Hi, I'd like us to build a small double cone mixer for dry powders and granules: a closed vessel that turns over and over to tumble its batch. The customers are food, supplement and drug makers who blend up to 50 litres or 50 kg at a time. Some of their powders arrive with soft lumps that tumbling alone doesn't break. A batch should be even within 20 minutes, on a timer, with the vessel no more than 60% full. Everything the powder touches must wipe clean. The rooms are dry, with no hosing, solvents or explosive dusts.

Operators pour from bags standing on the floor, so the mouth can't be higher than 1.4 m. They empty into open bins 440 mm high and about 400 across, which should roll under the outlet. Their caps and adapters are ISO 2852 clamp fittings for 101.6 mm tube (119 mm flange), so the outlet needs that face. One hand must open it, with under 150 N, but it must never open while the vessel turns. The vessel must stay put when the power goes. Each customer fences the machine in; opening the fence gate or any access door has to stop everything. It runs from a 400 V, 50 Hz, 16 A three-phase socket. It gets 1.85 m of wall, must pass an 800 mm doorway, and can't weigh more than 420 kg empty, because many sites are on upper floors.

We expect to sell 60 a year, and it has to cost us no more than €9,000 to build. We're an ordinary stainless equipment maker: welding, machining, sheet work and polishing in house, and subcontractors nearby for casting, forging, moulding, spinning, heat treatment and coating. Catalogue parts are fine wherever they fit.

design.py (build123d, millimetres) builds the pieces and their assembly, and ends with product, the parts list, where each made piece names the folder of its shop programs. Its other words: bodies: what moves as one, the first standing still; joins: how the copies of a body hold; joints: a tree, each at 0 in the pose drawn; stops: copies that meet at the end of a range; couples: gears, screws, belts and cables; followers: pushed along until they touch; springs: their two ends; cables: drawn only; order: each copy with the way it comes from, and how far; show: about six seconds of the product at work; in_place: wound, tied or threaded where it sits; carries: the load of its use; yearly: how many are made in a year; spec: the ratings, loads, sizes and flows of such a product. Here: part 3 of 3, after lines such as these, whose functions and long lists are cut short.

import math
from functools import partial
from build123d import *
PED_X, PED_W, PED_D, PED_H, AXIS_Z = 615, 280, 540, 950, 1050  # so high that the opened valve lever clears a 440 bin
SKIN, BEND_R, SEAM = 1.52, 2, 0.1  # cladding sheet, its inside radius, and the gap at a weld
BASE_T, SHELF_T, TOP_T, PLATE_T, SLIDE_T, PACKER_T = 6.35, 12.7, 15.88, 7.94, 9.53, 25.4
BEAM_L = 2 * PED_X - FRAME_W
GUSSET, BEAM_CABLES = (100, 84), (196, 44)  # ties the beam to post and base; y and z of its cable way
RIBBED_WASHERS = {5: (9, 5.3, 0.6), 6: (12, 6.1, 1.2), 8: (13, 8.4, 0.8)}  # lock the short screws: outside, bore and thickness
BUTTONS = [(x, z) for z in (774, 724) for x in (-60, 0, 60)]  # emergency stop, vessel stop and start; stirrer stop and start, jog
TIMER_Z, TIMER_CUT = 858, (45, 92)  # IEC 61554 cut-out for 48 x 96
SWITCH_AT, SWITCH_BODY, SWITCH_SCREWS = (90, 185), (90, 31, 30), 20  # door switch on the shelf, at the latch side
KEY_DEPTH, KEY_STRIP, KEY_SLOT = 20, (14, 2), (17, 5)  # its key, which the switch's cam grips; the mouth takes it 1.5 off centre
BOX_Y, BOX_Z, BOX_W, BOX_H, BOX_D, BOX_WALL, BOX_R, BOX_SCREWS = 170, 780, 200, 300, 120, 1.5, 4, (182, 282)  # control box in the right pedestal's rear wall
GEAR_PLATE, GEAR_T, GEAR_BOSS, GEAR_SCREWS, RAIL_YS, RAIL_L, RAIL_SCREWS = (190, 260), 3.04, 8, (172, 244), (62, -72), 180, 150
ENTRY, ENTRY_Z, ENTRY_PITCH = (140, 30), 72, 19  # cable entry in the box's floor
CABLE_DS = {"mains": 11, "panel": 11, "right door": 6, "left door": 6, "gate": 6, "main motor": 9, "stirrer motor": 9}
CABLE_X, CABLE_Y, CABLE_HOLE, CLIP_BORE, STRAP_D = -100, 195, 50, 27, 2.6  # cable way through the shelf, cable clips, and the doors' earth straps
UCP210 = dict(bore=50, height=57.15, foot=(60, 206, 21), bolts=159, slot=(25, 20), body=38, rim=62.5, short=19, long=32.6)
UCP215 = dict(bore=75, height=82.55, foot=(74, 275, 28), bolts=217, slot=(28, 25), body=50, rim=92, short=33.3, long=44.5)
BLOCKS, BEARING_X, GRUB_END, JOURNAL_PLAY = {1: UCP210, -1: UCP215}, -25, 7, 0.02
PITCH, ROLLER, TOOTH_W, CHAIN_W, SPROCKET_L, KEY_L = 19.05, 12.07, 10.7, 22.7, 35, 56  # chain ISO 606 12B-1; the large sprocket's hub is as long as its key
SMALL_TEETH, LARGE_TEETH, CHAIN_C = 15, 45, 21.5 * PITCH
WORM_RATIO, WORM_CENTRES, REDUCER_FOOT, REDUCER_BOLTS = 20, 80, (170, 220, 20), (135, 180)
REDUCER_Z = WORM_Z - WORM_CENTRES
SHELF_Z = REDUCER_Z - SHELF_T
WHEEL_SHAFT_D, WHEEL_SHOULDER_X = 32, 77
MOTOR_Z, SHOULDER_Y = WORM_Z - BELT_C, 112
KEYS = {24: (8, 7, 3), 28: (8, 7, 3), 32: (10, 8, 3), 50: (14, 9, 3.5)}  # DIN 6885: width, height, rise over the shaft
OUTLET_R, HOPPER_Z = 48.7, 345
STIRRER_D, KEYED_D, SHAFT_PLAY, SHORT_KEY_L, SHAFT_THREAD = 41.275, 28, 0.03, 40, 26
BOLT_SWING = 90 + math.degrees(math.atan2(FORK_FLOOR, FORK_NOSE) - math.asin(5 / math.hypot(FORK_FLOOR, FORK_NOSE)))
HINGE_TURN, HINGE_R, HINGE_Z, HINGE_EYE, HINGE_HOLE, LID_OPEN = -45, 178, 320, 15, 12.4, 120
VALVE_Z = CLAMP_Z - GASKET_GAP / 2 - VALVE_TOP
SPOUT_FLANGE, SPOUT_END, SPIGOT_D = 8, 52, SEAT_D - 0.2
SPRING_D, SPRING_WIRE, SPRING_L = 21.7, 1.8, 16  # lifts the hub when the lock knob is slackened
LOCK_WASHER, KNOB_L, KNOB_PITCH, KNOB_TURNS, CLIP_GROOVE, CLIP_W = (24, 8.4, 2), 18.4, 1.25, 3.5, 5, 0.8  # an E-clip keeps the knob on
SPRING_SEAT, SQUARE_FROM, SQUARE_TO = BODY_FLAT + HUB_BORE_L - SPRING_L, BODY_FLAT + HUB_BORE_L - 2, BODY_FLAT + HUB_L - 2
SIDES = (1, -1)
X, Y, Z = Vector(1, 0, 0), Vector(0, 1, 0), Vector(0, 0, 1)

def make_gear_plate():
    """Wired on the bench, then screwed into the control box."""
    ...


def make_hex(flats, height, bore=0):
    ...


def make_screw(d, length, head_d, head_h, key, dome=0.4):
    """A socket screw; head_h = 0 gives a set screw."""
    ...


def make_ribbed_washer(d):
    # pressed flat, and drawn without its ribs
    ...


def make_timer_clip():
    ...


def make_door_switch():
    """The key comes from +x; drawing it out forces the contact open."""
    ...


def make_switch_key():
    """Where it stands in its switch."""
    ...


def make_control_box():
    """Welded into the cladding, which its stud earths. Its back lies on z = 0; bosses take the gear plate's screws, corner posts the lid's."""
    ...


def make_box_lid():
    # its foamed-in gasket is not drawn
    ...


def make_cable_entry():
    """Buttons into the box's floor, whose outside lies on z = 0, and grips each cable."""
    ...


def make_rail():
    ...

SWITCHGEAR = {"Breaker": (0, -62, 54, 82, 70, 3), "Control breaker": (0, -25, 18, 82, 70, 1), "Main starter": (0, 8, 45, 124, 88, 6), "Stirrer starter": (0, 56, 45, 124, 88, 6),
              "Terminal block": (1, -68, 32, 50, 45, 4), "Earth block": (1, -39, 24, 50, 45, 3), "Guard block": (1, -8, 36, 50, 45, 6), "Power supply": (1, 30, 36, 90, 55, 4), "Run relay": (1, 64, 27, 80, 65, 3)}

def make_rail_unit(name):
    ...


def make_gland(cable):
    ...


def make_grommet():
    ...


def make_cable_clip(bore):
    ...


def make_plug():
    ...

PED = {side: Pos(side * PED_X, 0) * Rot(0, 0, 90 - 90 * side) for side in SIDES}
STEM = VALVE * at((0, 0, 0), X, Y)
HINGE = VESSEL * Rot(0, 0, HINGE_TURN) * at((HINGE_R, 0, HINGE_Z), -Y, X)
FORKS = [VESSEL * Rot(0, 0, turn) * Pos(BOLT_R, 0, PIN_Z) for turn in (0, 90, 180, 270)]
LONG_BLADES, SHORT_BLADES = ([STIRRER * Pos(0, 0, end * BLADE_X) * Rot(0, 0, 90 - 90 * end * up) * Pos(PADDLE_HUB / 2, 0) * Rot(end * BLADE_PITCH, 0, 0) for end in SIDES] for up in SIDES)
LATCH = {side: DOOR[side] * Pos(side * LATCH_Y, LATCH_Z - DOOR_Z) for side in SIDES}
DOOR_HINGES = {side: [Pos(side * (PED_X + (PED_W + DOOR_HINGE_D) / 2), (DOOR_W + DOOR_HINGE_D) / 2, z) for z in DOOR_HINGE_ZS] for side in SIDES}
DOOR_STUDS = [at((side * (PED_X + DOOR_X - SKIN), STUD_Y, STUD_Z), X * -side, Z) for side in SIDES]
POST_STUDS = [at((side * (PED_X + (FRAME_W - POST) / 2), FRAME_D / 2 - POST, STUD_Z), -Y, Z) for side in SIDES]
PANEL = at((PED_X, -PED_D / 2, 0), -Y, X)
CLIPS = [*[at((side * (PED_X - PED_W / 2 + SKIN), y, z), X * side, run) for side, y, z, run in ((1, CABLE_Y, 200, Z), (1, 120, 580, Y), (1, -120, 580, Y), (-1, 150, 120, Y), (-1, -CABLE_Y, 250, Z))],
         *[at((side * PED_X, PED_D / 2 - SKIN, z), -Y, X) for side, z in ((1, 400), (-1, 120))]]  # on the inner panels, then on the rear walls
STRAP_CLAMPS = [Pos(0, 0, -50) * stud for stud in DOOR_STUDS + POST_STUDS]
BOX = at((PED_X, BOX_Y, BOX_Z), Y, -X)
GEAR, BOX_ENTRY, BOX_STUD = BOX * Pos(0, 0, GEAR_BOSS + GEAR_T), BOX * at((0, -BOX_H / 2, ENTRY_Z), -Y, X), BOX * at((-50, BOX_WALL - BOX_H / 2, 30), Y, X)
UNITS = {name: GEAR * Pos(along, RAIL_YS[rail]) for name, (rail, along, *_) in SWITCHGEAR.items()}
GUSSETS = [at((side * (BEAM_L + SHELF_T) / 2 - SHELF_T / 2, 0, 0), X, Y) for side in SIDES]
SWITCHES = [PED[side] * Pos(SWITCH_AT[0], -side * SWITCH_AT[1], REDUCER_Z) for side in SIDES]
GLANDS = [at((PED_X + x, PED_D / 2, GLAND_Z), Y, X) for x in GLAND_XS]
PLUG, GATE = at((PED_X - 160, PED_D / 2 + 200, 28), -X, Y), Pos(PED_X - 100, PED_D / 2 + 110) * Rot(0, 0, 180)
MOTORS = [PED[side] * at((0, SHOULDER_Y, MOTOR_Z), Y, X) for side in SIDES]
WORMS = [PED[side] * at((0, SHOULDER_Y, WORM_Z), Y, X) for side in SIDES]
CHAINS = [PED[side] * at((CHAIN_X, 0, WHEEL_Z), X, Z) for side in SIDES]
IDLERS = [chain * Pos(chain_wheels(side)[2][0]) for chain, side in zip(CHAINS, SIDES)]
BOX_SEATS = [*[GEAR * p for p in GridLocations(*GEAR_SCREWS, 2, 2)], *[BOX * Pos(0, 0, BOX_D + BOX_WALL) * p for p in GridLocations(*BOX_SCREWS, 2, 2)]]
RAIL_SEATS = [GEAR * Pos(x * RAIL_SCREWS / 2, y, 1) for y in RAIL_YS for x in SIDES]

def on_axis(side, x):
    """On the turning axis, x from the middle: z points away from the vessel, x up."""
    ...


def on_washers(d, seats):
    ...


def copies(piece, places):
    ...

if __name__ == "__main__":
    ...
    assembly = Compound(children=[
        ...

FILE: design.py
        PANEL * Pos(0, TIMER_Z, -SKIN - 12) * make_timer_clip(),  # Timer clip-1
        *copies(make_door_switch(), SWITCHES),  # Door switch
        *copies(make_switch_key(), SWITCHES),  # Switch key
        *copies(make_screw(4, 40, 7, 4, 3), [p * Pos(0, y * SWITCH_SCREWS / 2, SWITCH_BODY[2]) for p in SWITCHES for y in SIDES]),  # Switch screw
        GATE * make_door_switch(),  # Gate switch-1
        GATE * Pos(0, 0, (KEY_STRIP[1] - KEY_SLOT[1]) / 2) * make_switch_key(),  # Gate key-1
        BOX * make_control_box(),  # Control box-1

        BOX * Pos(0, 0, BOX_D + BOX_WALL) * make_box_lid(),  # Box lid-1
        BOX_ENTRY * make_cable_entry(),  # Cable entry-1

        GEAR * Pos(0, 0, -GEAR_T) * make_gear_plate(),  # Gear plate-1
        *copies(make_ribbed_washer(5), BOX_SEATS),  # Box lock washer
        *copies(make_screw(5, 8, 9.5, 2.75, 3, 2.3), on_washers(5, BOX_SEATS)),  # Box screw
        *copies(make_rail(), [GEAR * Pos(0, y) for y in RAIL_YS]),  # DIN rail
        *copies(make_ribbed_washer(5), RAIL_SEATS),  # Rail lock washer
        *copies(make_screw(5, 8, 9.5, 2.75, 3, 2.3), on_washers(5, RAIL_SEATS)),  # Rail screw
        UNITS["Breaker"] * make_rail_unit("Breaker"),  # Breaker-1
        UNITS["Control breaker"] * make_rail_unit("Control breaker"),  # Control breaker-1
        UNITS["Main starter"] * make_rail_unit("Main starter"),  # Main starter-1
        UNITS["Stirrer starter"] * make_rail_unit("Stirrer starter"),  # Stirrer starter-1
        UNITS["Terminal block"] * make_rail_unit("Terminal block"),  # Terminal block-1
        UNITS["Earth block"] * make_rail_unit("Earth block"),  # Earth block-1
        UNITS["Guard block"] * make_rail_unit("Guard block"),  # Guard block-1
        UNITS["Power supply"] * make_rail_unit("Power supply"),  # Power supply-1
        UNITS["Run relay"] * make_rail_unit("Run relay"),  # Run relay-1
        *copies(make_grommet(), [*[PED[side] * Pos(CABLE_X, CABLE_Y, SHELF_Z) for side in SIDES], *[gusset * Pos(*BEAM_CABLES) for gusset in GUSSETS]]),  # Grommet
        *copies(make_cable_clip(CLIP_BORE), CLIPS),  # Cable clip
        *copies(make_cable_clip(STRAP_D), STRAP_CLAMPS),  # Strap clamp
        GLANDS[0] * make_gland(CABLE_DS["mains"]),  # Cable gland-1
        GLANDS[1] * make_gland(CABLE_DS["gate"]),  # Gate gland-1
        *copies(make_hex(26, 6, 20), [gland * Pos(0, 0, -SKIN - 6) for gland in GLANDS]),  # Gland nut
        PLUG * make_plug(),  # Plug-1
    ])


# ---- The product

def n(name, *numbers):
    return [f"{name}-{i}" for i in numbers or (1,)]


def every(name, count):
    return n(name, *range(1, count + 1))


def of(side, name, count=1):
    """The copies in the right (1) or left (-1) pedestal."""
    return every(name, 2 * count)[count * (side < 0):][:count]


def joined(kind, *pairs):
    return [[a, b, kind] for a, others in pairs for b in others]


def put(names, *path):
    return {"put": names, "path": [list(move) for move in path]} if path else {"put": names}


def group(name, steps, *path):
    return [{"group": name, "steps": steps}, put(["@" + name], *path)]


def way(place, axis=Z):
    return (place * Pos(axis)).position - place.position


def hinge(name, on, place, **more):
    return {"name": name, "type": "hinge", "on": on, "moves": name, "at": place.position, "axis": way(place), **more}


def bought(name, finish="stainless steel", material="stainless steel 304", **more):
    return {"bought": name, "finish": finish, "material": material, **more}


def thread(male, d, pitch, start, end):
    return [{"male": male, "d": d, "pitch": pitch, "from": start, "to": end}]


def inner_ring(name, size):
    z = size["long"] - GRUB_END
    return bought(name, "steel", "bearing steel 100Cr6", threads=thread(False, 8, 1.25, [size["rim"] / 2, 0, z], [size["bore"] / 2, 0, z]))


def made(material, finish, *names, **more):
    return {name: {"folder": name.lower().replace(" ", "_"), "material": material, "finish": finish, **more} for name in names}


def wire(colour, *points, d=2.6):
    return {"d": d, "finish": colour + " plastic", "through": [["frame", list(point), list(heading)] for point, heading in points]}


def terminal(unit, pole, row):
    """A screw terminal in the upper (1) or lower (-1) row of a unit on a rail, and the way out of it."""
    width, height, depth, poles = SWITCHGEAR[unit][2:]
    return (UNITS[unit] * Pos((pole - (poles - 1) / 2) * width / poles, row * height / 2, depth - 26)).position, Z * row


def contact(button, row):
    """Behind a button: the common terminal (0), and those that it leaves (1) and meets (-1) when pressed."""
    return (PANEL * Pos(*BUTTONS[button]) * Pos(0, 13 * row, -SKIN - 50)).position, Y


def timer_terminal(column, row):
    return (PANEL * Pos(12 * column, TIMER_Z + 20 * row, -80)).position, Y


def lead(colour, start, end, *between, d=2.6):
    """In the control box a long wire arches over the units."""
    run = (*between, end)[0][0] - start[0]
    middle = start[0] + run / 2
    arch = [((middle.X, BOX_Y + BOX_D - 8, middle.Z), run.normalized())] * (middle.Y > BOX_Y and abs(run.Z) > 80)
    return wire(colour, start, *arch, *between, (end[0], -end[1]), d=d)


HAND, UNIT = {1: "Right", -1: "Left"}, {1: "Main", -1: "Stirrer"}
SET_SCREWS = every("Set screw", 8)
CAPS = ["Mushroom button-1", "Red button-1", "Green button-1", "Red button-2", "Green button-2", "Green button-3"]
CAP_JOINTS = ["emergency stop", "vessel stop", "vessel start", "stirrer stop", "stirrer start", "jog"]
BLADES = every("Short blade", 2) + every("Long blade", 2)
PILLOW_BLOCK, IDLE_BLOCK = "self-aligning pillow block UCP210, 50 bore", "self-aligning pillow block UCP215, 75 bore"
IDLER, CONTROL_BOX = "chain idler sprocket 12B-1, 15 teeth, with sealed ball bearing, bore 16", "stainless control box 200 x 300 x 120 with screwed lid, IP66"
MAIN_MOTOR, STIRRER_MOTOR = "three-phase brake motor, IEC 90L B3, 1.5 kW, 1420 rpm, 400 V", "three-phase motor, IEC 90S B3, 1.1 kW, 1420 rpm, 400 V"
REDUCER, BUTTON = "foot-mounted worm gear reducer, 80 mm centres, 20 to 1, shafts 24 and 32", "industrial push button 22 mm with changeover contact block, 3 A 240 V"
EMERGENCY_STOP = "latching mushroom stop button 22 mm, pull to release, with contact block, 3 A 240 V"
DOOR_SWITCH = "key-operated safety switch IP67, contact forced open by its key (IEC 60947-5-1), 3 A 24 V"
GATE_SWITCH = DOOR_SWITCH + ", with its key"
LATCH_UNIT, DOOR_HINGE = "quarter-turn L-handle cabinet latch M19 with cylinder lock", "weld-on bullet hinge 12 x 60, stainless"
TIMER, OUTLET_CLAMP = "panel timer 48 x 96, 0 to 99 min, 24 V DC 3 W, with run input and reset key, relay 3 A", "hinged sanitary clamp ISO 2852 for 119 mm ferrules"


def pedestal_joins(side):
    base, shelf, top, plate, inner, gusset = (of(side, name)[0] for name in ("Base plate", "Shelf", "Top plate", "Motor plate", "Inner panel", "Gusset"))
    posts, cladding = of(side, "Post", 4), f"{HAND[side]} cladding-1"
    rear = posts[side > 0]
    return joined("weld", (base, posts + [plate, gusset]), (shelf, posts + [plate]), (top, posts), (gusset, [rear]), ("Cross beam-1", [base, gusset, rear, inner]), (inner, posts[:2]),
                  (of(side, "Idler bar")[0], posts[2:]), (of(side, "Motor slide")[0], of(side, "Jack lug")), (posts[2 + (side > 0)], n("Earth stud", 3 + (side < 0))),
                  (cladding, posts[2:] + [inner] + of(side, "Hinge pin half", 2)), (f"{HAND[side]} door-1", of(side, "Hinge socket half", 2) + of(side, "Earth stud") + of(side, "Switch key")),
                  (f"{HAND[side]} hood wall-1", n(f"{HAND[side]} hood top")))


def frame_steps(side):
    return [put(of(side, "Base plate")), put(of(side, "Post", 4) + of(side, "Motor plate"), Z * 50), put(of(side, "Gusset"), Z * 50, X * -side * 50), put(of(side, "Shelf"), Z * 600),
            put(of(side, "Idler bar"), Z * 200), put(of(side, "Top plate"), Z * 50)]


def cladding_steps(side):
    out = X * side
    return [put(of(side, "Inner panel"), Z * 950), put(n(f"{HAND[side]} cladding"), out * 300), put(of(side, "Hinge pin half", 2), out * 30), put(n("Earth stud", 3 + (side < 0)), Y * -20, out * 100)]


def drive_steps(side):
    out, rear, i = X * side, Y * side, side < 0
    bolts, nuts = of(side, "Motor bolt", 4), of(side, "Jack nut", 2)
    reducer = [put(of(side, "Reducer") + of(side, "Worm shaft") + of(side, "Wheel shaft")), put(of(side, "Worm pulley"), rear * 60), put([SET_SCREWS[2 + i]], out * 90),
               put(of(side, "Drive sprocket"), out * 70), put([SET_SCREWS[4 + i]], Z * -200)]
    motor = [put(of(side, "Motor slide")), put(of(side, "Jack lug"), out * 30), put(n(f"{UNIT[side]} motor") + n(f"{UNIT[side]} motor shaft"), out * 80),
             put(bolts[::2], out * 21, Z * 80), put(bolts[1::2], out * 21, Z * -80), put(of(side, "Motor pulley"), rear * 60), put([SET_SCREWS[i]], out * 130)]
    return [*group(f"{UNIT[side]} motor", motor, Z * 24, out * 350), put(of(side, "Slide bolt", 4), out * 200, Z * 10, out * 150),
            put(nuts[:1], rear * 25, out * 300), put(of(side, "Jack screw"), Z * -115, rear * 40, out * 300), put(nuts[1:], Z * 50, out * 300),
            *group(f"{UNIT[side]} reducer", reducer, Z * 10, out * 300), put(of(side, "Reducer bolt", 4), Z * 260, out * 300),
            {"put": of(side, "V-belt"), "in_place": "wound"},  # fed through the shelf and laid in its grooves with the motor jacked up
            put(of(side, "Idler washer"), out * 50), put(of(side, "Idler bolt"), out * 90),
            *[put(names, out * -travel, Z * -85, out * 200) for names, travel in ((of(side, "Idler spacer"), 50), (of(side, "Idler") + of(side, "Idler ring"), 40), (of(side, "Idler nut"), 22))]]


def cover_steps(side):
    out = X * side
    hood = [put(n(f"{HAND[side]} hood wall")), put(n(f"{HAND[side]} hood top"), Z * 300), *[put(n("Rating plate"), Y * -20), put(every("Rivet", 4), Y * -20)] * (side > 0)]
    door = [put(n(f"{HAND[side]} door")), put(of(side, "Hinge socket half", 2), Y * 20), put(of(side, "Earth stud") + of(side, "Switch key"), out * -60), put(of(side, "Strap clamp"), out * -30),
            put(of(side, "Latch body"), out * 30), put(of(side, "Latch nut"), out * -60), put(of(side, "Latch handle"), out * 90)]
    return [put(of(side, "Door switch"), out * 120), put(of(side, "Switch screw", 2), Z * 45, out * 100), put(of(side, "Door seal"), out * 30),
            *group(f"{HAND[side]} hood", hood, Z * 280), put(of(side, "Hood lock washer", 2), Y * 30), put(of(side, "Hood screw", 2), Y * 30),
            put(of(side, "Latch tongue"), Y * 30, out * 100),
            {"group": f"{HAND[side]} door", "steps": door},
            {**put([f"@{HAND[side]} door"], Z * 30, out * 100), "turn": {"at": DOOR_HINGES[side][0].position, "axis": Z * side, "angle": 90}}]


HINGE_AXIS = way(HINGE)
cartridge_steps = [
    put(n("Cartridge")), put(n("Front outer race") + n("Front inner race"), X * 40), put(n("Lip seal", 2), X * 30), put(n("Lip seal"), X * 30), put(n("Stirrer shaft"), X * 450),
    put(n("Rear outer race") + n("Rear inner race"), X * -80), put(n("Circlip"), X * -60), put(every("Stirrer key", 2), Z * 40), put(n("Cartridge seal"), X * 230), put(n("Paddle seal"), X * 60)]
vessel_steps = [  # the shell is welded first; then the trunnions are held in line in vee blocks and welded in
    put(n("Band")), put(n("Hopper half", 1), Y * -80 - Z * 80), put(n("Hopper half", 2), Y * 80 - Z * 80), put(n("Outlet ferrule"), Z * -40), *[put(of(side, "Side cone"), X * side * 50) for side in SIDES],
    *group("neck", [put(n("Neck")), put(n("Neck flange"), Z * 30), *[put(n("Fork", i + 1), way(fork, X) * 40) for i, fork in enumerate(FORKS)],
                    put(every("Hinge lug", 2), way(HINGE, X) * 50), put(n("Stop rod"), HINGE_AXIS * 100)], Z * 100),
    *[step for side in SIDES for step in (put(n("Drive trunnion" if side > 0 else "Idle trunnion"), X * side * 40), put(of(side, "Sleeve"), X * side * 450), put(of(side, "Sleeve disc"), X * side * 300))],
    *[put(of(side, "Dust ring"), X * side * 300) for side in SIDES], put(n("Pillow block") + n("Bearing ring"), X * 220), put(n("Idle block") + n("Idle bearing ring"), X * -220), put(every("Grub screw", 2), Z * 100),
    *group("cartridge", cartridge_steps, X * -620), put(every("Cartridge lock washer", 2), Z * 100), put(every("Cartridge screw", 2), Z * 100),
    *group("paddles", [put(n("Paddle hub")), *[put([blade], way(place, X) * 30) for blade, place in zip(BLADES, SHORT_BLADES + LONG_BLADES)]], X * 50, Z * 50, X * -30, Z * 600),
    *group("paddle bolt", [put(n("Paddle bolt")), put(n("Paddle cap"), X * -200), put(n("Paddle seal", 2), X * -200)], X * 185, Y * 55, X * -170, Z * 450),
    put(n("Trunnion key"), Z * 150), put(n("Vessel sprocket"), X * 80), put(n("Stirrer sprocket"), X * -60), put(SET_SCREWS[6:], Z * 200)]
box_steps = [
    put(n("Cable entry"), Z * 20, Y * 100),
    *group("switchgear", [put(n("Gear plate")), put(every("DIN rail", 2), Y * 20), put(every("Rail lock washer", 4), Y * 20), put(every("Rail screw", 4), Y * 20),
                          put([f"{name}-1" for name in SWITCHGEAR], Y * 100)], Y * 150),
    put(every("Box lock washer", 4), Y * 130), put(every("Box screw", 4), Y * 130), put(n("Box lid"), Y * 30), put(n("Box lock washer", 5, 6, 7, 8), Y * 20), put(n("Box screw", 5, 6, 7, 8), Y * 20)]
lid_steps = [put(n("Lid")), put(n("Lid handle") + every("Lid arm", 2), Z * 70), put(n("Hinge spacer"), Z * 50)]
valve_steps = [
    put(n("Valve body")), put(n("Stem bush", 1), X * 30), put(n("Stem bush", 2), X * -30), put(n("Valve seat"), Z * -50), put(n("Valve stem"), X * -230),
    put(n("Valve disc"), Z * -50), put(every("Disc seal", 2), Z * -40), put(every("Disc screw", 2), Z * -40),
    put(n("Valve spout"), Z * -30), put(every("Body screw", 4), Z * -50), put(n("Lever spring"), X * 80),
    *group("lever", [put(n("Lever hub")), put(n("Lever"), Y * -30), put(n("Stop pin"), X * -20), put(n("Ball knob"), Y * -30)], X * 90),
    put(n("Lock washer"), X * 40), put(n("Lock knob"), X * 40), put(n("Knob clip"), Y * -20)]

# Wiring. Poles 0 to 2 are the phases; then come neutral on the terminal block, and latching contact, coil and overload contact on a starter.
PHASES, STARTERS = ("brown", "black", "grey"), ("Main starter", "Stirrer starter")
MAIN, STIR, MAINS, EARTH, GUARD, SUPPLY, RELAY = (partial(terminal, name) for name in (*STARTERS, "Terminal block", "Earth block", "Guard block", "Power supply", "Run relay"))
HOLES = {name: (BOX_ENTRY * p).position for name, p in zip(CABLE_DS, GridLocations(ENTRY_PITCH, 0, len(CABLE_DS), 1))}
ENDS = {name: (hole + Z * 12, Z) for name, hole in HOLES.items()}  # where each cable's sheath ends in the box
PANEL_END = Vector(PED_X - 60, -160, 690), Z
MOTOR_ENTRIES = [((motor * Pos(105, -49, -85)).position, -Z) for motor in MOTORS]
SWITCH_ENTRIES = [((place * Pos(-SWITCH_BODY[0] / 2, 0, SWITCH_BODY[2] / 2)).position, way(place, X)) for place in (*SWITCHES, GATE)]


def cable(name, *points):
    return wire("black", (ENDS[name][0], -Z), (HOLES[name] - Z * 10, -Z), *points, d=CABLE_DS[name])


def grommet(side, x=0, y=0):
    return (PED[side] * Pos(CABLE_X + x, CABLE_Y + y, SHELF_Z + SHELF_T / 2)).position, Z * -side


def clip(i, sense, offset=0):
    return (CLIPS[i] * Pos(0, offset, CLIP_BORE / 2 + 3.5)).position, way(CLIPS[i], X) * sense


def beam(offset):
    return [((side * (BEAM_L / 2 + SHELF_T), BEAM_CABLES[0] + offset, BEAM_CABLES[1]), -X) for side in SIDES]


def gland(i):
    return [(GLANDS[i].position + Y * y, Y) for y in (-20, 27)]


PANEL_RUN = [(HOLES["panel"] - Z * 10, -Z), clip(1, -1, 5), clip(2, -1, 5), PANEL_END]
cables = [
    cable("mains", grommet(1, 10, 8), *gland(0), (PLUG.position, -X)), cable("gate", grommet(1, 12, -6), *gland(1), SWITCH_ENTRIES[2]),
    cable("panel", *PANEL_RUN[1:]), cable("right door", clip(1, -1, -6), clip(2, -1, -6), SWITCH_ENTRIES[0]),
    cable("left door", grommet(1, -10, -8), clip(0, -1, 6), *beam(-8), clip(3, -1), clip(4, 1), grommet(-1), ((-PED_X + 60, -CABLE_Y, REDUCER_Z + 25), -X), SWITCH_ENTRIES[1]),
    cable("main motor", grommet(1, 0, -10), clip(5, 1), ((PED_X + 105, 130, MOTOR_Z + 110), -Y), MOTOR_ENTRIES[0]),
    cable("stirrer motor", grommet(1, -8, 8), clip(0, -1, -5), *beam(8), clip(6, -1), ((-PED_X - 105, 170, MOTOR_Z + 60), Z), ((-PED_X - 105, 50, MOTOR_Z + 110), -Y), MOTOR_ENTRIES[1])]
power = [
    *[lead(colour, ENDS["mains"], MAINS(pole, -1)) for pole, colour in enumerate((*PHASES, "blue"))],
    *[lead(colour, start, end) for pole, colour in enumerate(PHASES) for start, end in (
        (MAINS(pole, 1), terminal("Breaker", pole, -1)), (terminal("Breaker", pole, 1), MAIN(pole, 1)), (MAIN(pole, 1), STIR(pole, 1)), (ENDS["main motor"], MAIN(pole, -1)), (ENDS["stirrer motor"], STIR(pole, -1)))],
    *[lead("green", start, end) for start, end in (  # one wire to a terminal
        (ENDS["mains"], EARTH(0, -1)), (((BOX_STUD * Pos(0, 0, 12)).position, Z), EARTH(1, -1)), (ENDS["main motor"], EARTH(2, -1)), (ENDS["stirrer motor"], EARTH(2, 1)), (SUPPLY(2, 1), EARTH(1, 1)))],
    lead("brown", terminal("Breaker", 0, 1), terminal("Control breaker", 0, 1)), lead("brown", terminal("Control breaker", 0, -1), SUPPLY(0, -1)), lead("blue", MAINS(3, 1), SUPPLY(1, -1))]
STUD_TIPS, STRAP_EYES = ([(place * Pos(0, 0, z)).position for place in places] for places, z in ((DOOR_STUDS + POST_STUDS, 12), (STRAP_CLAMPS, STRAP_D / 2 + 3.5)))
door_earths = [{"d": STRAP_D, "finish": "green plastic", "through": [  # each hangs in a loop between its clamps, so that the door opens fully
    ["frame", STUD_TIPS[i + 2], -Y], ["frame", STRAP_EYES[i + 2], -Z], ["frame", STRAP_EYES[i + 2] - Y * 8 - Z * 110, -Z], ["frame", STRAP_EYES[i + 2] - Y * 30 - Z * 130, -Y],
    [f"{HAND[side]} door", STRAP_EYES[i], Z], [f"{HAND[side]} door", STUD_TIPS[i], X * side]]} for i, side in enumerate(SIDES)]
# The controls run on 24 V, and the timer is always live. Emergency stop, doors, gate and overloads lie in series ahead of everything else.
# Start latches the run relay (coil 0, latch 1, output 2) through timer and stop button; the relay runs timer and vessel and allows the stirrer.
# Jog feeds the main starter past the relay, so it cannot latch.
PANEL_CORES = [(contact(0, 0), SUPPLY(0, 1)), (timer_terminal(1, 1), SUPPLY(3, 1)), (contact(0, 1), GUARD(0, 1)), (contact(5, 0), RELAY(2, 1)), (contact(1, 1), RELAY(1, 1)),
               (contact(2, -1), RELAY(0, 1)), (contact(5, -1), MAIN(4, 1)), (contact(3, 1), STIR(3, -1)), (contact(4, -1), STIR(4, 1))]
control = [lead("violet", unit, button, (ENDS["panel"][0], -Z), *PANEL_RUN, d=2) for button, unit in PANEL_CORES] + [lead("violet", start, end, d=2) for start, end in (
    (contact(0, 0), timer_terminal(-1, 1)), (contact(5, 0), timer_terminal(-1, -1)), (timer_terminal(1, -1), contact(1, 0)), (contact(1, 1), contact(2, 0)),
    (contact(2, -1), timer_terminal(0, 0)), (contact(2, -1), contact(3, 0)), (contact(3, 1), contact(4, 0)),
    *[(ENDS[name], GUARD(2 * i + core, -1)) for i, name in enumerate(("right door", "left door", "gate")) for core in (0, 1)],
    (GUARD(1, 1), GUARD(2, 1)), (GUARD(3, 1), GUARD(4, 1)), (GUARD(5, 1), MAIN(5, -1)), (MAIN(5, 1), STIR(5, 1)), (STIR(5, -1), RELAY(2, 1)),
    (RELAY(1, -1), RELAY(0, 1)), (RELAY(2, -1), MAIN(4, 1)), (STIR(3, 1), STIR(4, 1)), (SUPPLY(2, 1), MAIN(4, -1)), (MAIN(4, -1), STIR(4, -1)), (STIR(4, -1), RELAY(0, -1)))]

product = {
    "name": "Double cone powder mixer, 100 L",
    "yearly": 60,
    "pieces": {
        **made("mild steel S235", "grey paint", "Base plate", "Post", "Motor plate", "Motor slide", "Shelf", "Top plate", "Gusset", "Idler bar", "Jack lug", "Bearing packer"),

        **made("galvanised steel DX51D", "zinc steel", "Gear plate"),
        **made("stainless steel 304", "stainless steel", "Cross beam", "Right cladding", "Left cladding", "Inner panel", "Right hood wall", "Left hood wall", "Right hood top",
               "Left hood top", "Right door", "Left door", "Drive trunnion", "Idle trunnion", "Sleeve disc", "Cartridge", "Lever spring"),
        **made("stainless steel 304", "polished stainless steel", "Band", "Side cone", "Hopper half", "Neck", "Neck flange", "Sleeve", "Paddle hub", "Paddle cap", "Short blade",
               "Long blade", "Lid", "Lid handle", "Lid arm", "Hinge spacer", "Hinge lug", "Stop rod", "Fork", "Valve body", "Valve spout", "Lever hub", "Lever"),
        **made("stainless steel 316", "polished stainless steel", "Valve stem", "Valve disc"),
        **made("cast iron", "blackened steel", "Motor pulley", "Worm pulley"),
        **made("aluminium 5052-H32", "black paint", "Rating plate"),
        **made("rubber EPDM", "black rubber", "Dust ring"),
        **made("silicone", "white silicone", "Valve seat"),
        **made("stainless steel 420", "polished stainless steel", "Stirrer shaft"),
        **{name: bought(size) for name, size in {
            "Hood screw": "ISO7380 M6x12", "Hinge nut": "ISO7040 M12", "Pin clip": "DIN6799 8", "Knob clip": "DIN6799 5", "Cartridge screw": "ISO4762 M8x12",
            "Body screw": "ISO4762 M5x18", "Box screw": "ISO7380 M5x8", "Lock knob": "DIN466 M8"}.items()},
        **{name: {"bought": size} for name, size in {
            "Rivet": "RIVET 3x2.28", "Block washer": "ISO7089 M16", "Block bolt": "ISO4017 M16x65", "Idle block washer": "ISO7089 M20", "Idle block bolt": "ISO4017 M20x50", "Reducer bolt": "ISO4017 M12x35",
            "Idler washer": "ISO7089 M16", "Idler bolt": "ISO4017 M16x60", "Idler nut": "ISO4032 M16", "Jack screw": "ISO4017 M10x110", "Jack nut": "ISO4032 M10",
            "Set screw": "ISO4026 M8x12", "Switch screw": "ISO4762 M4x40", "Grub screw": "ISO4026 M8x10", "Rail screw": "ISO7380 M5x8"}.items()},
        **{name: bought(f"hexagon bolt with plain shank ISO 4014 M12 x {length}, A2-70", threads=thread(True, 12, 1.75, [0, 0, threaded - length], [0, 0, -length]))
           for name, length, threaded in (("Hinge bolt", 100, 30), ("Paddle bolt", 180, 36))},

        **dict.fromkeys(("Motor bolt", "Slide bolt"), bought("serrated hex flange bolt M8 x 20, class 8.8", "zinc steel", "steel, class 8.8", threads=thread(True, 8, 1.25, [0, 0, 0], [0, 0, -20]))),
        **{f"{name} lock washer": bought("ribbed lock washer M{0}, {2} x {1} x {3}, A4".format(d, *RIBBED_WASHERS[d]), material="stainless steel 316")
           for name, d in (("Hood", 6), ("Cartridge", 8), ("Box", 5), ("Rail", 5))},
        "Stop pin": bought("hardened stainless dowel pin 6 m6 x 20, ISO 8734", material="stainless steel 420, hardened"), "Lock washer": bought("large washer ISO7093 M8, 24 x 2, A2"),
        "Circlip": bought("shaft circlip DIN 471 30 x 1.5, groove 28.6 x 1.6", "blackened steel", "spring steel", flexible=True),
        **{f"{end} {race} race": bought(f"sealed ball bearing {size}", "steel", "bearing steel 100Cr6") for end, size in (("Front", "6907-2RS C3, 35 x 55 x 10"), ("Rear", "6006-2RS C3, 30 x 55 x 13")) for race in ("outer", "inner")},
        "Cartridge seal": bought("ORING 60x2", "black rubber", "rubber FKM"), "Paddle seal": bought("ORING 37x2", "black rubber", "rubber FKM"),
        "Door seal": bought("self-adhesive EPDM sponge strip 8 x 3", "black rubber", "foam"),
        "Fork pin": bought("headed clevis pin 10 x 30 with a groove for an E-clip, A2"),
        "Friction washer": bought("nylon flat washer 13 x 30 x 2.5", "white plastic", "PA6"),
        "Disc spring": bought("stainless disc spring 25 x 12.2 x 1.5, 2.05 high when free, 2700 N", material="stainless spring steel 301"),
        "Hinge pin half": bought(DOOR_HINGE), "Hinge socket half": bought(DOOR_HINGE),
        "Latch body": bought(LATCH_UNIT, "chrome", "zinc", threads=thread(True, 19, 1, [0, 0, 0], [0, 0, -16])),
        "Latch nut": bought(LATCH_UNIT, "zinc steel", "steel", threads=thread(False, 19, 1, [0, 0, 0], [0, 0, 5])),
        "Latch handle": bought(LATCH_UNIT, "chrome", "zinc"), "Latch tongue": bought(LATCH_UNIT, "zinc steel", "steel"),
        "Lip seal": bought("rotary shaft seal with dust lip 40 x 56 x 8, food grade", "black rubber", "rubber FKM"),
        "Disc screw": bought("hygienic hexagon screw M5 x 8 with smooth head, for a sealing ring, A4", "polished stainless steel", "stainless steel 316", threads=thread(True, 5, 0.8, [0, 0, 0], [0, 0, -8])),
        "Disc seal": bought("sealing ring for a hygienic screw M5, food grade", "white silicone", "silicone"),
        "Lid seal": bought("silicone sealing ring, round cord 6, bore 260, stretched over 266", "white silicone", "silicone"),
        "Swing bolt": bought("swing bolt DIN 444 B M10 x 45, A2", threads=thread(True, 10, 1.5, [0, 0, 45], [0, 0, 19])),
        "Ring nut": bought("manway ring nut M10, ring 48, A2", threads=thread(False, 10, 1.5, [0, 0, 0], [0, 0, 19])),
        "Outlet ferrule": bought("weld ferrule ISO 2852, tube 101.6, flange 119 x 21.5"),
        "Clamp gasket": bought("clamp gasket ISO 2852 for tube 101.6", "white silicone", "silicone"),
        "Clamp half": bought(OUTLET_CLAMP), "Clamp screw": bought(OUTLET_CLAMP),
        "Stem bush": bought("plain polymer bush 22 x 24 x 8, food grade", "white plastic", "acetal (POM)"),
        "Ball knob": bought("ball knob DIN 319 E32 with M8 brass insert, red", "red plastic", "bakelite", grams=26, threads=thread(False, 8, 1.25, [0, 0, 0], [0, 0, 12])),
        "Pillow block": bought(PILLOW_BLOCK, "green paint", "cast iron", grams=2450), "Bearing ring": inner_ring(PILLOW_BLOCK, UCP210),
        "Idle block": bought(IDLE_BLOCK, "green paint", "cast iron", grams=6400), "Idle bearing ring": inner_ring(IDLE_BLOCK, UCP215),
        "Main motor": bought(MAIN_MOTOR, "blue paint", "aluminium", grams=17000), "Main motor shaft": bought(MAIN_MOTOR, "steel", "steel C45"),
        "Stirrer motor": bought(STIRRER_MOTOR, "blue paint", "aluminium", grams=12000), "Stirrer motor shaft": bought(STIRRER_MOTOR, "steel", "steel C45"),
        "Reducer": bought(REDUCER, "blue paint", "cast iron", grams=17000), "Worm shaft": bought(REDUCER, "steel", "steel C45"), "Wheel shaft": bought(REDUCER, "steel", "steel C45"),
        "V-belt": bought("narrow V-belt SPZ 950, 9.7 x 8", "black rubber", "rubber"),
        **{name: bought(f"sprocket 12B-1, {teeth} teeth, bore {bore}, keyway {KEYS[bore][0]}", "steel", "steel C45",
                        threads=thread(False, 8, 1.25, [hub / 2, 0, length / 2], [bore / 2 + KEYS[bore][2], 0, length / 2]))
           for name, teeth, bore, hub, length in (("Drive sprocket", SMALL_TEETH, WHEEL_SHAFT_D, 62, SPROCKET_L), ("Stirrer sprocket", SMALL_TEETH, KEYED_D, 62, SPROCKET_L),
                                                  ("Vessel sprocket", LARGE_TEETH, UCP210["bore"], 90, KEY_L))},
        "Idler": bought(IDLER, "steel", "steel C45"), "Idler ring": bought(IDLER, "steel", "bearing steel 100Cr6"), "Idler spacer": bought("steel spacer sleeve 16.5 x 30 x 10", "zinc steel", "steel"),
        "Trunnion key": bought("parallel key DIN6885 A 14 x 9 x 56", "steel", "steel C45"), "Stirrer key": bought("parallel key DIN6885 A 8 x 7 x 40, A4", material="stainless steel 316"),
        "Vessel chain": bought("roller chain 12B-1, simplex, 76 pitches", "steel", "steel", grams=1800), "Stirrer chain": bought("roller chain 12B-1, simplex, 60 pitches", "steel", "steel", grams=1430),
        **{name: bought(unit, "chrome", "zinc", grams=20, threads=thread(True, 22, 1.5, [0, 0, -1], [0, 0, -14])) for name, unit in (("Button bezel", BUTTON), ("Mushroom bezel", EMERGENCY_STOP))},
        **{name: bought(unit, "grey plastic", "PA6", grams=22, threads=thread(False, 22, 1.5, [0, 0, -SKIN], [0, 0, -14]))
           for name, unit in (("Contact block", BUTTON), ("Mushroom contact block", EMERGENCY_STOP))},
        "Mushroom button": bought(EMERGENCY_STOP, "red plastic", "PC"), "Red button": bought(BUTTON, "red plastic", "PC"), "Green button": bought(BUTTON, "green plastic", "PC"),
        "Timer": bought(TIMER, "light grey plastic", "ABS V0", grams=190), "Timer display": bought(TIMER, "dark grey plastic", "acrylic"), "Timer clip": bought(TIMER, "grey plastic", "ABS V0"),
        "Door switch": bought(DOOR_SWITCH, "red plastic", "PA6", grams=80), "Switch key": bought("stainless actuator key for a safety switch"),
        "Gate switch": bought(GATE_SWITCH, "red plastic", "PA6", grams=80), "Gate key": bought(GATE_SWITCH),  # they go on the gate of the site's fence
        "Control box": bought(CONTROL_BOX, threads=[t for screws, z in ((GEAR_SCREWS, GEAR_BOSS), (BOX_SCREWS, BOX_D)) for p in GridLocations(*screws, 2, 2)
                                                    for t in thread(False, 5, 0.8, p.position + Z * z, p.position + Z * (z - 7))]),
        "Box lid": bought(CONTROL_BOX), "Cable entry": bought("rubber cable entry plate for 7 cables, IP66, cut-out 140 x 30", "black rubber", "rubber EPDM"),
        "DIN rail": bought("top-hat rail EN 60715, 35 x 7.5 x 180", "zinc steel", "steel"),
        "Earth stud": bought("earthing weld stud M5 x 12 with lug and nut, A2"),
        "Terminal block": bought("DIN rail terminal block, 4 ways, 4 mm2", "grey plastic", "PA6", grams=50),
        "Earth block": bought("earth terminal block, 6 screws, 4 mm2", "green plastic", "PA6", grams=70), "Guard block": bought("terminal block, 6 ways, 2.5 mm2", "grey plastic", "PA6", grams=50),
        "Power supply": bought("power supply 230 V to 24 V DC, 36 W", "dark grey plastic", "PC V0", grams=120), "Run relay": bought("relay with 24 V DC coil, two make contacts 6 A, on a socket", "grey plastic", "PA6", grams=70),
        "Breaker": bought("DIN rail circuit breaker, 3 poles, C10, 400 V", "white plastic", "PA6", grams=330),
        "Control breaker": bought("miniature circuit breaker, 1 pole, C2, 230 V", "white plastic", "PA6", grams=110),
        **dict.fromkeys(STARTERS, bought("DIN rail contactor 9 A with 24 V DC coil, latching contact and overload relay 2.5 to 4 A", "dark grey plastic", "PA6", grams=480)),
        **{name: bought(f"nylon cable gland M20 x 1.5 for a {CABLE_DS[cord]} mm cord", "light grey plastic", "PA6", threads=thread(True, 20, 1.5, [0, 0, 0], [0, 0, -9]))
           for name, cord in (("Cable gland", "mains"), ("Gate gland", "gate"))},
        "Gland nut": bought("nylon gland nut M20 x 1.5", "light grey plastic", "PA6", threads=thread(False, 20, 1.5, [0, 0, 0], [0, 0, 6])),
        "Grommet": bought("deep-groove rubber grommet, hole 50, plate 12.7, bore 42", "black rubber", "rubber EPDM"),
        "Cable clip": bought("self-adhesive nylon cable clip for bundles to 27", "white plastic", "PA6"),
        "Strap clamp": bought("self-adhesive nylon cable clamp for a 2.6 wire", "white plastic", "PA6"),
        "Plug": bought("industrial plug IEC 60309, 3P+N+E, 16 A 400 V", "red plastic", "PA6", grams=170),
    },
    "bodies": {
        "frame": n("Base plate"),
        "vessel": [*n("Band"), *n("Neck"), *n("Neck flange"), *n("Drive trunnion"), *n("Idle trunnion"), *n("Lid seal"), *n("Stop rod"), *n("Hinge bolt"), *n("Disc spring"), *n("Hinge nut"),
                   *n("Outlet ferrule"), *n("Clamp gasket"), *n("Clamp screw"), *n("Valve body"), *n("Valve spout"), *n("Valve seat"), *n("Vessel sprocket"), *n("Trunnion key"), SET_SCREWS[6],
                   *n("Bearing ring"), *n("Idle bearing ring"), *n("Cartridge"), *n("Cartridge seal"), *n("Front outer race"), *n("Rear outer race"),
                   *[copy for name in ("Side cone", "Hopper half", "Sleeve", "Sleeve disc", "Dust ring", "Cartridge screw", "Cartridge lock washer", "Lip seal", "Hinge lug", "Friction washer", "Clamp half", "Stem bush", "Grub screw")
                     for copy in every(name, 2)], *every("Fork", 4), *every("Fork pin", 4), *every("Pin clip", 4), *every("Body screw", 4)],
        "stirrer": [*n("Stirrer shaft"), *n("Front inner race"), *n("Rear inner race"), *n("Circlip"), *every("Stirrer key", 2), *n("Stirrer sprocket"), SET_SCREWS[7],
                    *n("Paddle hub"), *BLADES, *every("Paddle seal", 2), *n("Paddle cap"), *n("Paddle bolt")],
        "lid": [*n("Lid"), *n("Lid handle"), *every("Lid arm", 2), *n("Hinge spacer")],
        **{f"swing bolt {i}": n("Swing bolt", i) for i in range(1, 5)},
        **{f"ring nut {i}": n("Ring nut", i) for i in range(1, 5)},
        "valve": [*n("Valve stem"), *n("Valve disc"), *every("Disc screw", 2), *every("Disc seal", 2), *n("Lever spring"), *n("Knob clip")],
        "lever": [*n("Lever hub"), *n("Stop pin"), *n("Lever"), *n("Ball knob"), *n("Lock washer")],
        "lock knob": n("Lock knob"),
        **{body: names for i, side in enumerate(SIDES) for body, names in {
            f"{UNIT[side]} motor": n(f"{UNIT[side]} motor shaft") + of(side, "Motor pulley") + [SET_SCREWS[i]],
            f"{UNIT[side]} worm": of(side, "Worm shaft") + of(side, "Worm pulley") + [SET_SCREWS[2 + i]],
            f"{UNIT[side]} wheel": of(side, "Wheel shaft") + of(side, "Drive sprocket") + [SET_SCREWS[4 + i]],
            f"{HAND[side]} door": n(f"{HAND[side]} door") + of(side, "Hinge socket half", 2) + of(side, "Earth stud") + of(side, "Strap clamp") + of(side, "Latch body") + of(side, "Latch nut") + of(side, "Switch key"),
            f"{UNIT[side]} idler": of(side, "Idler"),
            f"{HAND[side]} latch": of(side, "Latch handle") + of(side, "Latch tongue")}.items()},
        **{name: [cap] for name, cap in zip(CAP_JOINTS, CAPS)},
    },
    "joins": [  # stainless is TIG welded; the frames are MIG welded, take their cladding with 309L filler, and are painted with it masked
        # the screws of valve and cartridge, the ball knob, all set screws and the bolts of reducers and pillow blocks have thread locker besides
        # the gap round the cartridge's nose is filled flush with food-grade silicone, from inside the vessel, before the paddles go in
        *pedestal_joins(1), *pedestal_joins(-1),
        *joined("weld", ("Control box-1", n("Right cladding") + n("Earth stud", 5)), ("Band-1", n("Neck") + every("Side cone", 2) + every("Hopper half", 2)),
                ("Hopper half-1", every("Side cone", 2) + n("Hopper half", 2) + n("Outlet ferrule")), ("Hopper half-2", every("Side cone", 2) + n("Outlet ferrule")),
                ("Drive trunnion-1", n("Side cone") + n("Sleeve disc")), ("Idle trunnion-1", n("Side cone", 2) + n("Sleeve disc", 2)),
                *[(f"Sleeve-{i}", n("Side cone", i) + n("Sleeve disc", i)) for i in (1, 2)],
                ("Neck-1", n("Neck flange") + every("Fork", 4) + every("Hinge lug", 2)), ("Neck flange-1", every("Fork", 4) + every("Hinge lug", 2)),
                ("Stop rod-1", n("Hinge lug")), ("Lever hub-1", n("Lever")),  # the rod only lies in the second lug, so that the hinge nut can draw the lugs together
                ("Lid-1", n("Lid handle") + every("Lid arm", 2)), ("Hinge spacer-1", every("Lid arm", 2)), ("Paddle hub-1", BLADES), ("Paddle bolt-1", n("Paddle cap"))),
        *joined("press", ("Cartridge-1", every("Lip seal", 2) + n("Front outer race") + n("Rear outer race")), ("Stirrer shaft-1", n("Front inner race") + n("Rear inner race")),
                ("Valve body-1", every("Stem bush", 2)), ("Lever hub-1", n("Stop pin")), *[(f"Sleeve-{i}", n("Dust ring", i)) for i in (1, 2)]),
        *joined("glue", ("Inner panel-1", every("Cable clip", 3)), ("Inner panel-2", n("Cable clip", 4, 5)), ("Right cladding-1", n("Cable clip", 6) + n("Door seal")), ("Left cladding-1", n("Cable clip", 7) + n("Door seal", 2)),
                *[(holder, n("Strap clamp", i)) for i, holder in enumerate(("Right door-1", "Left door-1", "Post-4", "Post-7"), 1)]),
        *joined("clamp", ("Outlet ferrule-1", every("Clamp half", 2)), ("Valve body-1", every("Clamp half", 2))),
        *joined("snap", *[(f"DIN rail-{rail + 1}", n(name)) for name, (rail, *_) in SWITCHGEAR.items()], ("Timer-1", n("Timer clip"))),
    ],
    "joints": [
        *[joint for side, motor, worm, chain, idler in zip(SIDES, MOTORS, WORMS, CHAINS, IDLERS) for joint in (
            hinge(f"{UNIT[side]} motor", "frame", motor), hinge(f"{UNIT[side]} worm", "frame", worm), hinge(f"{UNIT[side]} wheel", "frame", chain), hinge(f"{UNIT[side]} idler", "frame", idler),
            hinge(f"{HAND[side]} door", "frame", DOOR_HINGES[side][0], axis=Z * side, range=[0, 180], after={f"{HAND[side]} latch": 90}, holds_by="hand"),
            hinge(f"{HAND[side]} latch", f"{HAND[side]} door", LATCH[side], axis=X, range=[0, 90], holds_by="hand"))],
        hinge("vessel", "frame", on_axis(1, 0), holds_by=["Main motor shaft-1", "Main motor-1"]),  # the motor's brake; on site a fence, with the gate switch, keeps people off the turning vessel
        hinge("stirrer", "frame", on_axis(-1, 0)),
        hinge("lid", "vessel", HINGE, axis=-HINGE_AXIS, range=[0, LID_OPEN], after={f"swing bolt {i}": round(BOLT_SWING) for i in range(1, 5)}, holds_by=["Friction washer-1", "Lid arm-1"]),  # the disc spring brakes its fall; open, it leans past upright on the rod
        *[joint for i, fork in enumerate(FORKS, 1) for joint in (
            hinge(f"swing bolt {i}", "vessel", fork, axis=way(fork, Y), range=[0, round(BOLT_SWING)], after={f"ring nut {i}": 1080}, holds_by="hand"),
            hinge(f"ring nut {i}", f"swing bolt {i}", fork, type="screw", pitch=1.5, range=[0, 10 * 360], comes_out=True))],
        hinge("valve", "vessel", STEM, range=[0, 90], after={"lock knob": 360 * KNOB_TURNS}, holds_by=["Stop pin-1", "Valve body-1"]),
        hinge("lever", "valve", STEM, type="slide", range=[0, KNOB_PITCH * KNOB_TURNS]),
        hinge("lock knob", "valve", STEM, type="screw", pitch=KNOB_PITCH, range=[0, 360 * KNOB_TURNS]),
        *[hinge(name, "frame", PANEL * Pos(*place), type="slide", axis=Y, range=[0, 4]) for name, place in zip(CAP_JOINTS, BUTTONS)],
    ],
    "stops": [
        {"joint": "lid", "at": LID_OPEN, "between": ["Lid arm-1", "Stop rod-1"]}, {"joint": "lid", "at": 0, "between": ["Lid-1", "Neck flange-1"]},
        *[{"joint": "valve", "at": end, "between": ["Stop pin-1", "Valve body-1"]} for end in (0, 90)], {"joint": "lock knob", "at": 360 * KNOB_TURNS, "between": ["Lock knob-1", "Knob clip-1"]},
        *[{"joint": f"swing bolt {i}", "at": round(BOLT_SWING), "between": [f"Swing bolt-{i}", f"Fork-{i}"]} for i in range(1, 5)],
    ],
    "followers": [{"joint": "lever", "between": ["Lock washer-1", "Lock knob-1"], "toward": 1}],
    "springs": [{"copy": "Lever spring-1", "from": ["valve", (STEM * Pos(0, 0, SPRING_SEAT)).position], "to": ["lever", (STEM * Pos(0, 0, SPRING_SEAT + SPRING_L)).position]}],
    "couples": [couple for i, side, driven, teeth in ((1, 1, "Vessel", LARGE_TEETH), (2, -1, "Stirrer", SMALL_TEETH)) for couple in (
        {"follows": f"{UNIT[side]} worm", "drive": f"{UNIT[side]} motor", "between": [f"Worm pulley-{i}", f"Motor pulley-{i}"], "belt": f"V-belt-{i}"},
        {"follows": f"{UNIT[side]} wheel", "drive": f"{UNIT[side]} worm", "between": [f"Wheel shaft-{i}", f"Worm shaft-{i}"], "ratio": -1 / WORM_RATIO},
        {"follows": driven.lower(), "drive": f"{UNIT[side]} wheel", "between": [f"{driven} sprocket-1", f"Drive sprocket-{i}"], "belt": f"{driven} chain-1", "ratio": SMALL_TEETH / teeth},
        {"follows": f"{UNIT[side]} idler", "drive": f"{UNIT[side]} wheel", "between": [f"Idler-{i}", f"Drive sprocket-{i}"], "belt": f"{driven} chain-1", "ratio": 1})],

    "order": [
        *frame_steps(1), *group("left frame", frame_steps(-1), X * -100), put(n("Cross beam"), Y * 150),
        *cladding_steps(1), *cladding_steps(-1), put(n("Control box"), Y * 150), put(n("Earth stud", 5), Z * 20, Y * 120),
        *[step for side in SIDES for step in (put(of(side, "Grommet"), Z * 30, X * side * 300), put(n("Grommet", 3 + (side < 0)), X * side * 30, Z * 100, X * side * 300),
                                              put(n("Strap clamp", 3 + (side < 0)), Y * -20, X * side * 100))],
        put(every("Cable clip", 3), X * 350), put(n("Cable clip", 4, 5), X * -350), put(n("Cable clip", 6), Y * -60, X * 250), put(n("Cable clip", 7), Y * -60, X * -250),
        put(n("Mushroom bezel") + every("Button bezel", 5) + CAPS, Y * -40), put(n("Timer") + n("Timer display"), Y * -110), put(n("Timer clip"), Y * 100, Z * -150, X * 250),
        *[put([block], Y * 45, X * 300) for block in n("Mushroom contact block") + every("Contact block", 5)],
        *drive_steps(1), *drive_steps(-1), put(n("Bearing packer"), Z * 50), *group("vessel", vessel_steps, Z * 500),
        put(every("Block washer", 2) + every("Idle block washer", 2), Z * 200), put(every("Block bolt", 2) + every("Idle block bolt", 2), Z * 200),
        {"put": n("Vessel chain") + n("Stirrer chain"), "in_place": "opened"},
        put(n("Lid seal"), Z * 100), *group("lid", lid_steps, Z * 100), put(every("Friction washer", 2), Z * 100), put(n("Hinge bolt"), HINGE_AXIS * 120), put(n("Disc spring"), HINGE_AXIS * -40), put(n("Hinge nut"), HINGE_AXIS * -40),
        *[step for i, fork in enumerate(FORKS, 1) for step in (put(n("Swing bolt", i), way(fork, X) * 50), put(n("Fork pin", i), way(fork, Y) * 40), put(n("Pin clip", i), way(fork, X) * 30))], put(every("Ring nut", 4), Z * 60),
        put(n("Clamp gasket"), Z * -30), *group("valve", valve_steps, Z * -80), put(n("Clamp half", 1), Y * 90), put(n("Clamp half", 2), Y * -90), put(n("Clamp screw"), Y * -60),
        put(n("Cable gland") + n("Gate gland"), Y * 30), put(every("Gland nut", 2), Y * -50, X * 250), put(n("Plug") + n("Gate switch") + n("Gate key"), Z * 80), *box_steps, *cover_steps(1), *cover_steps(-1),
    ],
    "show": [
        {"move": {"vessel start": 4, "stirrer start": 4}, "seconds": 0.3}, {"move": {"vessel start": 0, "stirrer start": 0}, "seconds": 0.2},
        {"move": {"Main motor": 72 * 360, "Stirrer motor": 72 * 360}, "seconds": 3, "steady": True},
        {"move": {"lock knob": 360 * KNOB_TURNS, **{f"ring nut {i}": 1080 for i in range(1, 5)}}, "seconds": 0.7},
        {"move": {"valve": 90, **{f"swing bolt {i}": round(BOLT_SWING) for i in range(1, 5)}}, "seconds": 0.8}, {"move": {"lid": LID_OPEN}, "seconds": 1},
    ],

    "cables": cables + power + door_earths + control,
    "carries": [{"on": every("Hopper half", 2), "newtons": 500}],
    "spec": {
        "size": [1640, None, 1420], "grams": 380000, "volts": 400, "watts": 2600,
        "loads": [{"joint": "vessel", "newton_metres": 520}, {"joint": "stirrer", "newton_metres": 130}, {"joint": "valve", "newton_metres": 20}],  # the motors' rated torques; a hand
        "work": [{"drive": "Main motor", "by": "motor", "out": "vessel", "travel": 5, "newtons": 100000, "rated": 10100},
                 {"drive": "Stirrer motor", "by": "motor", "out": "stirrer", "travel": 15, "newtons": 60000, "rated": 7400}],
        "flows": [{"of": "dry powder", "bar": 0.1, "in": [0, 0, AXIS_Z - HOPPER_Z], "out": [0, 20, AXIS_Z + VALVE_Z - SPOUT_END + 2], "open": {"valve": 90}, "shut": {"valve": 0}, "bore": 35}],  # on each side of the disc
    },
}
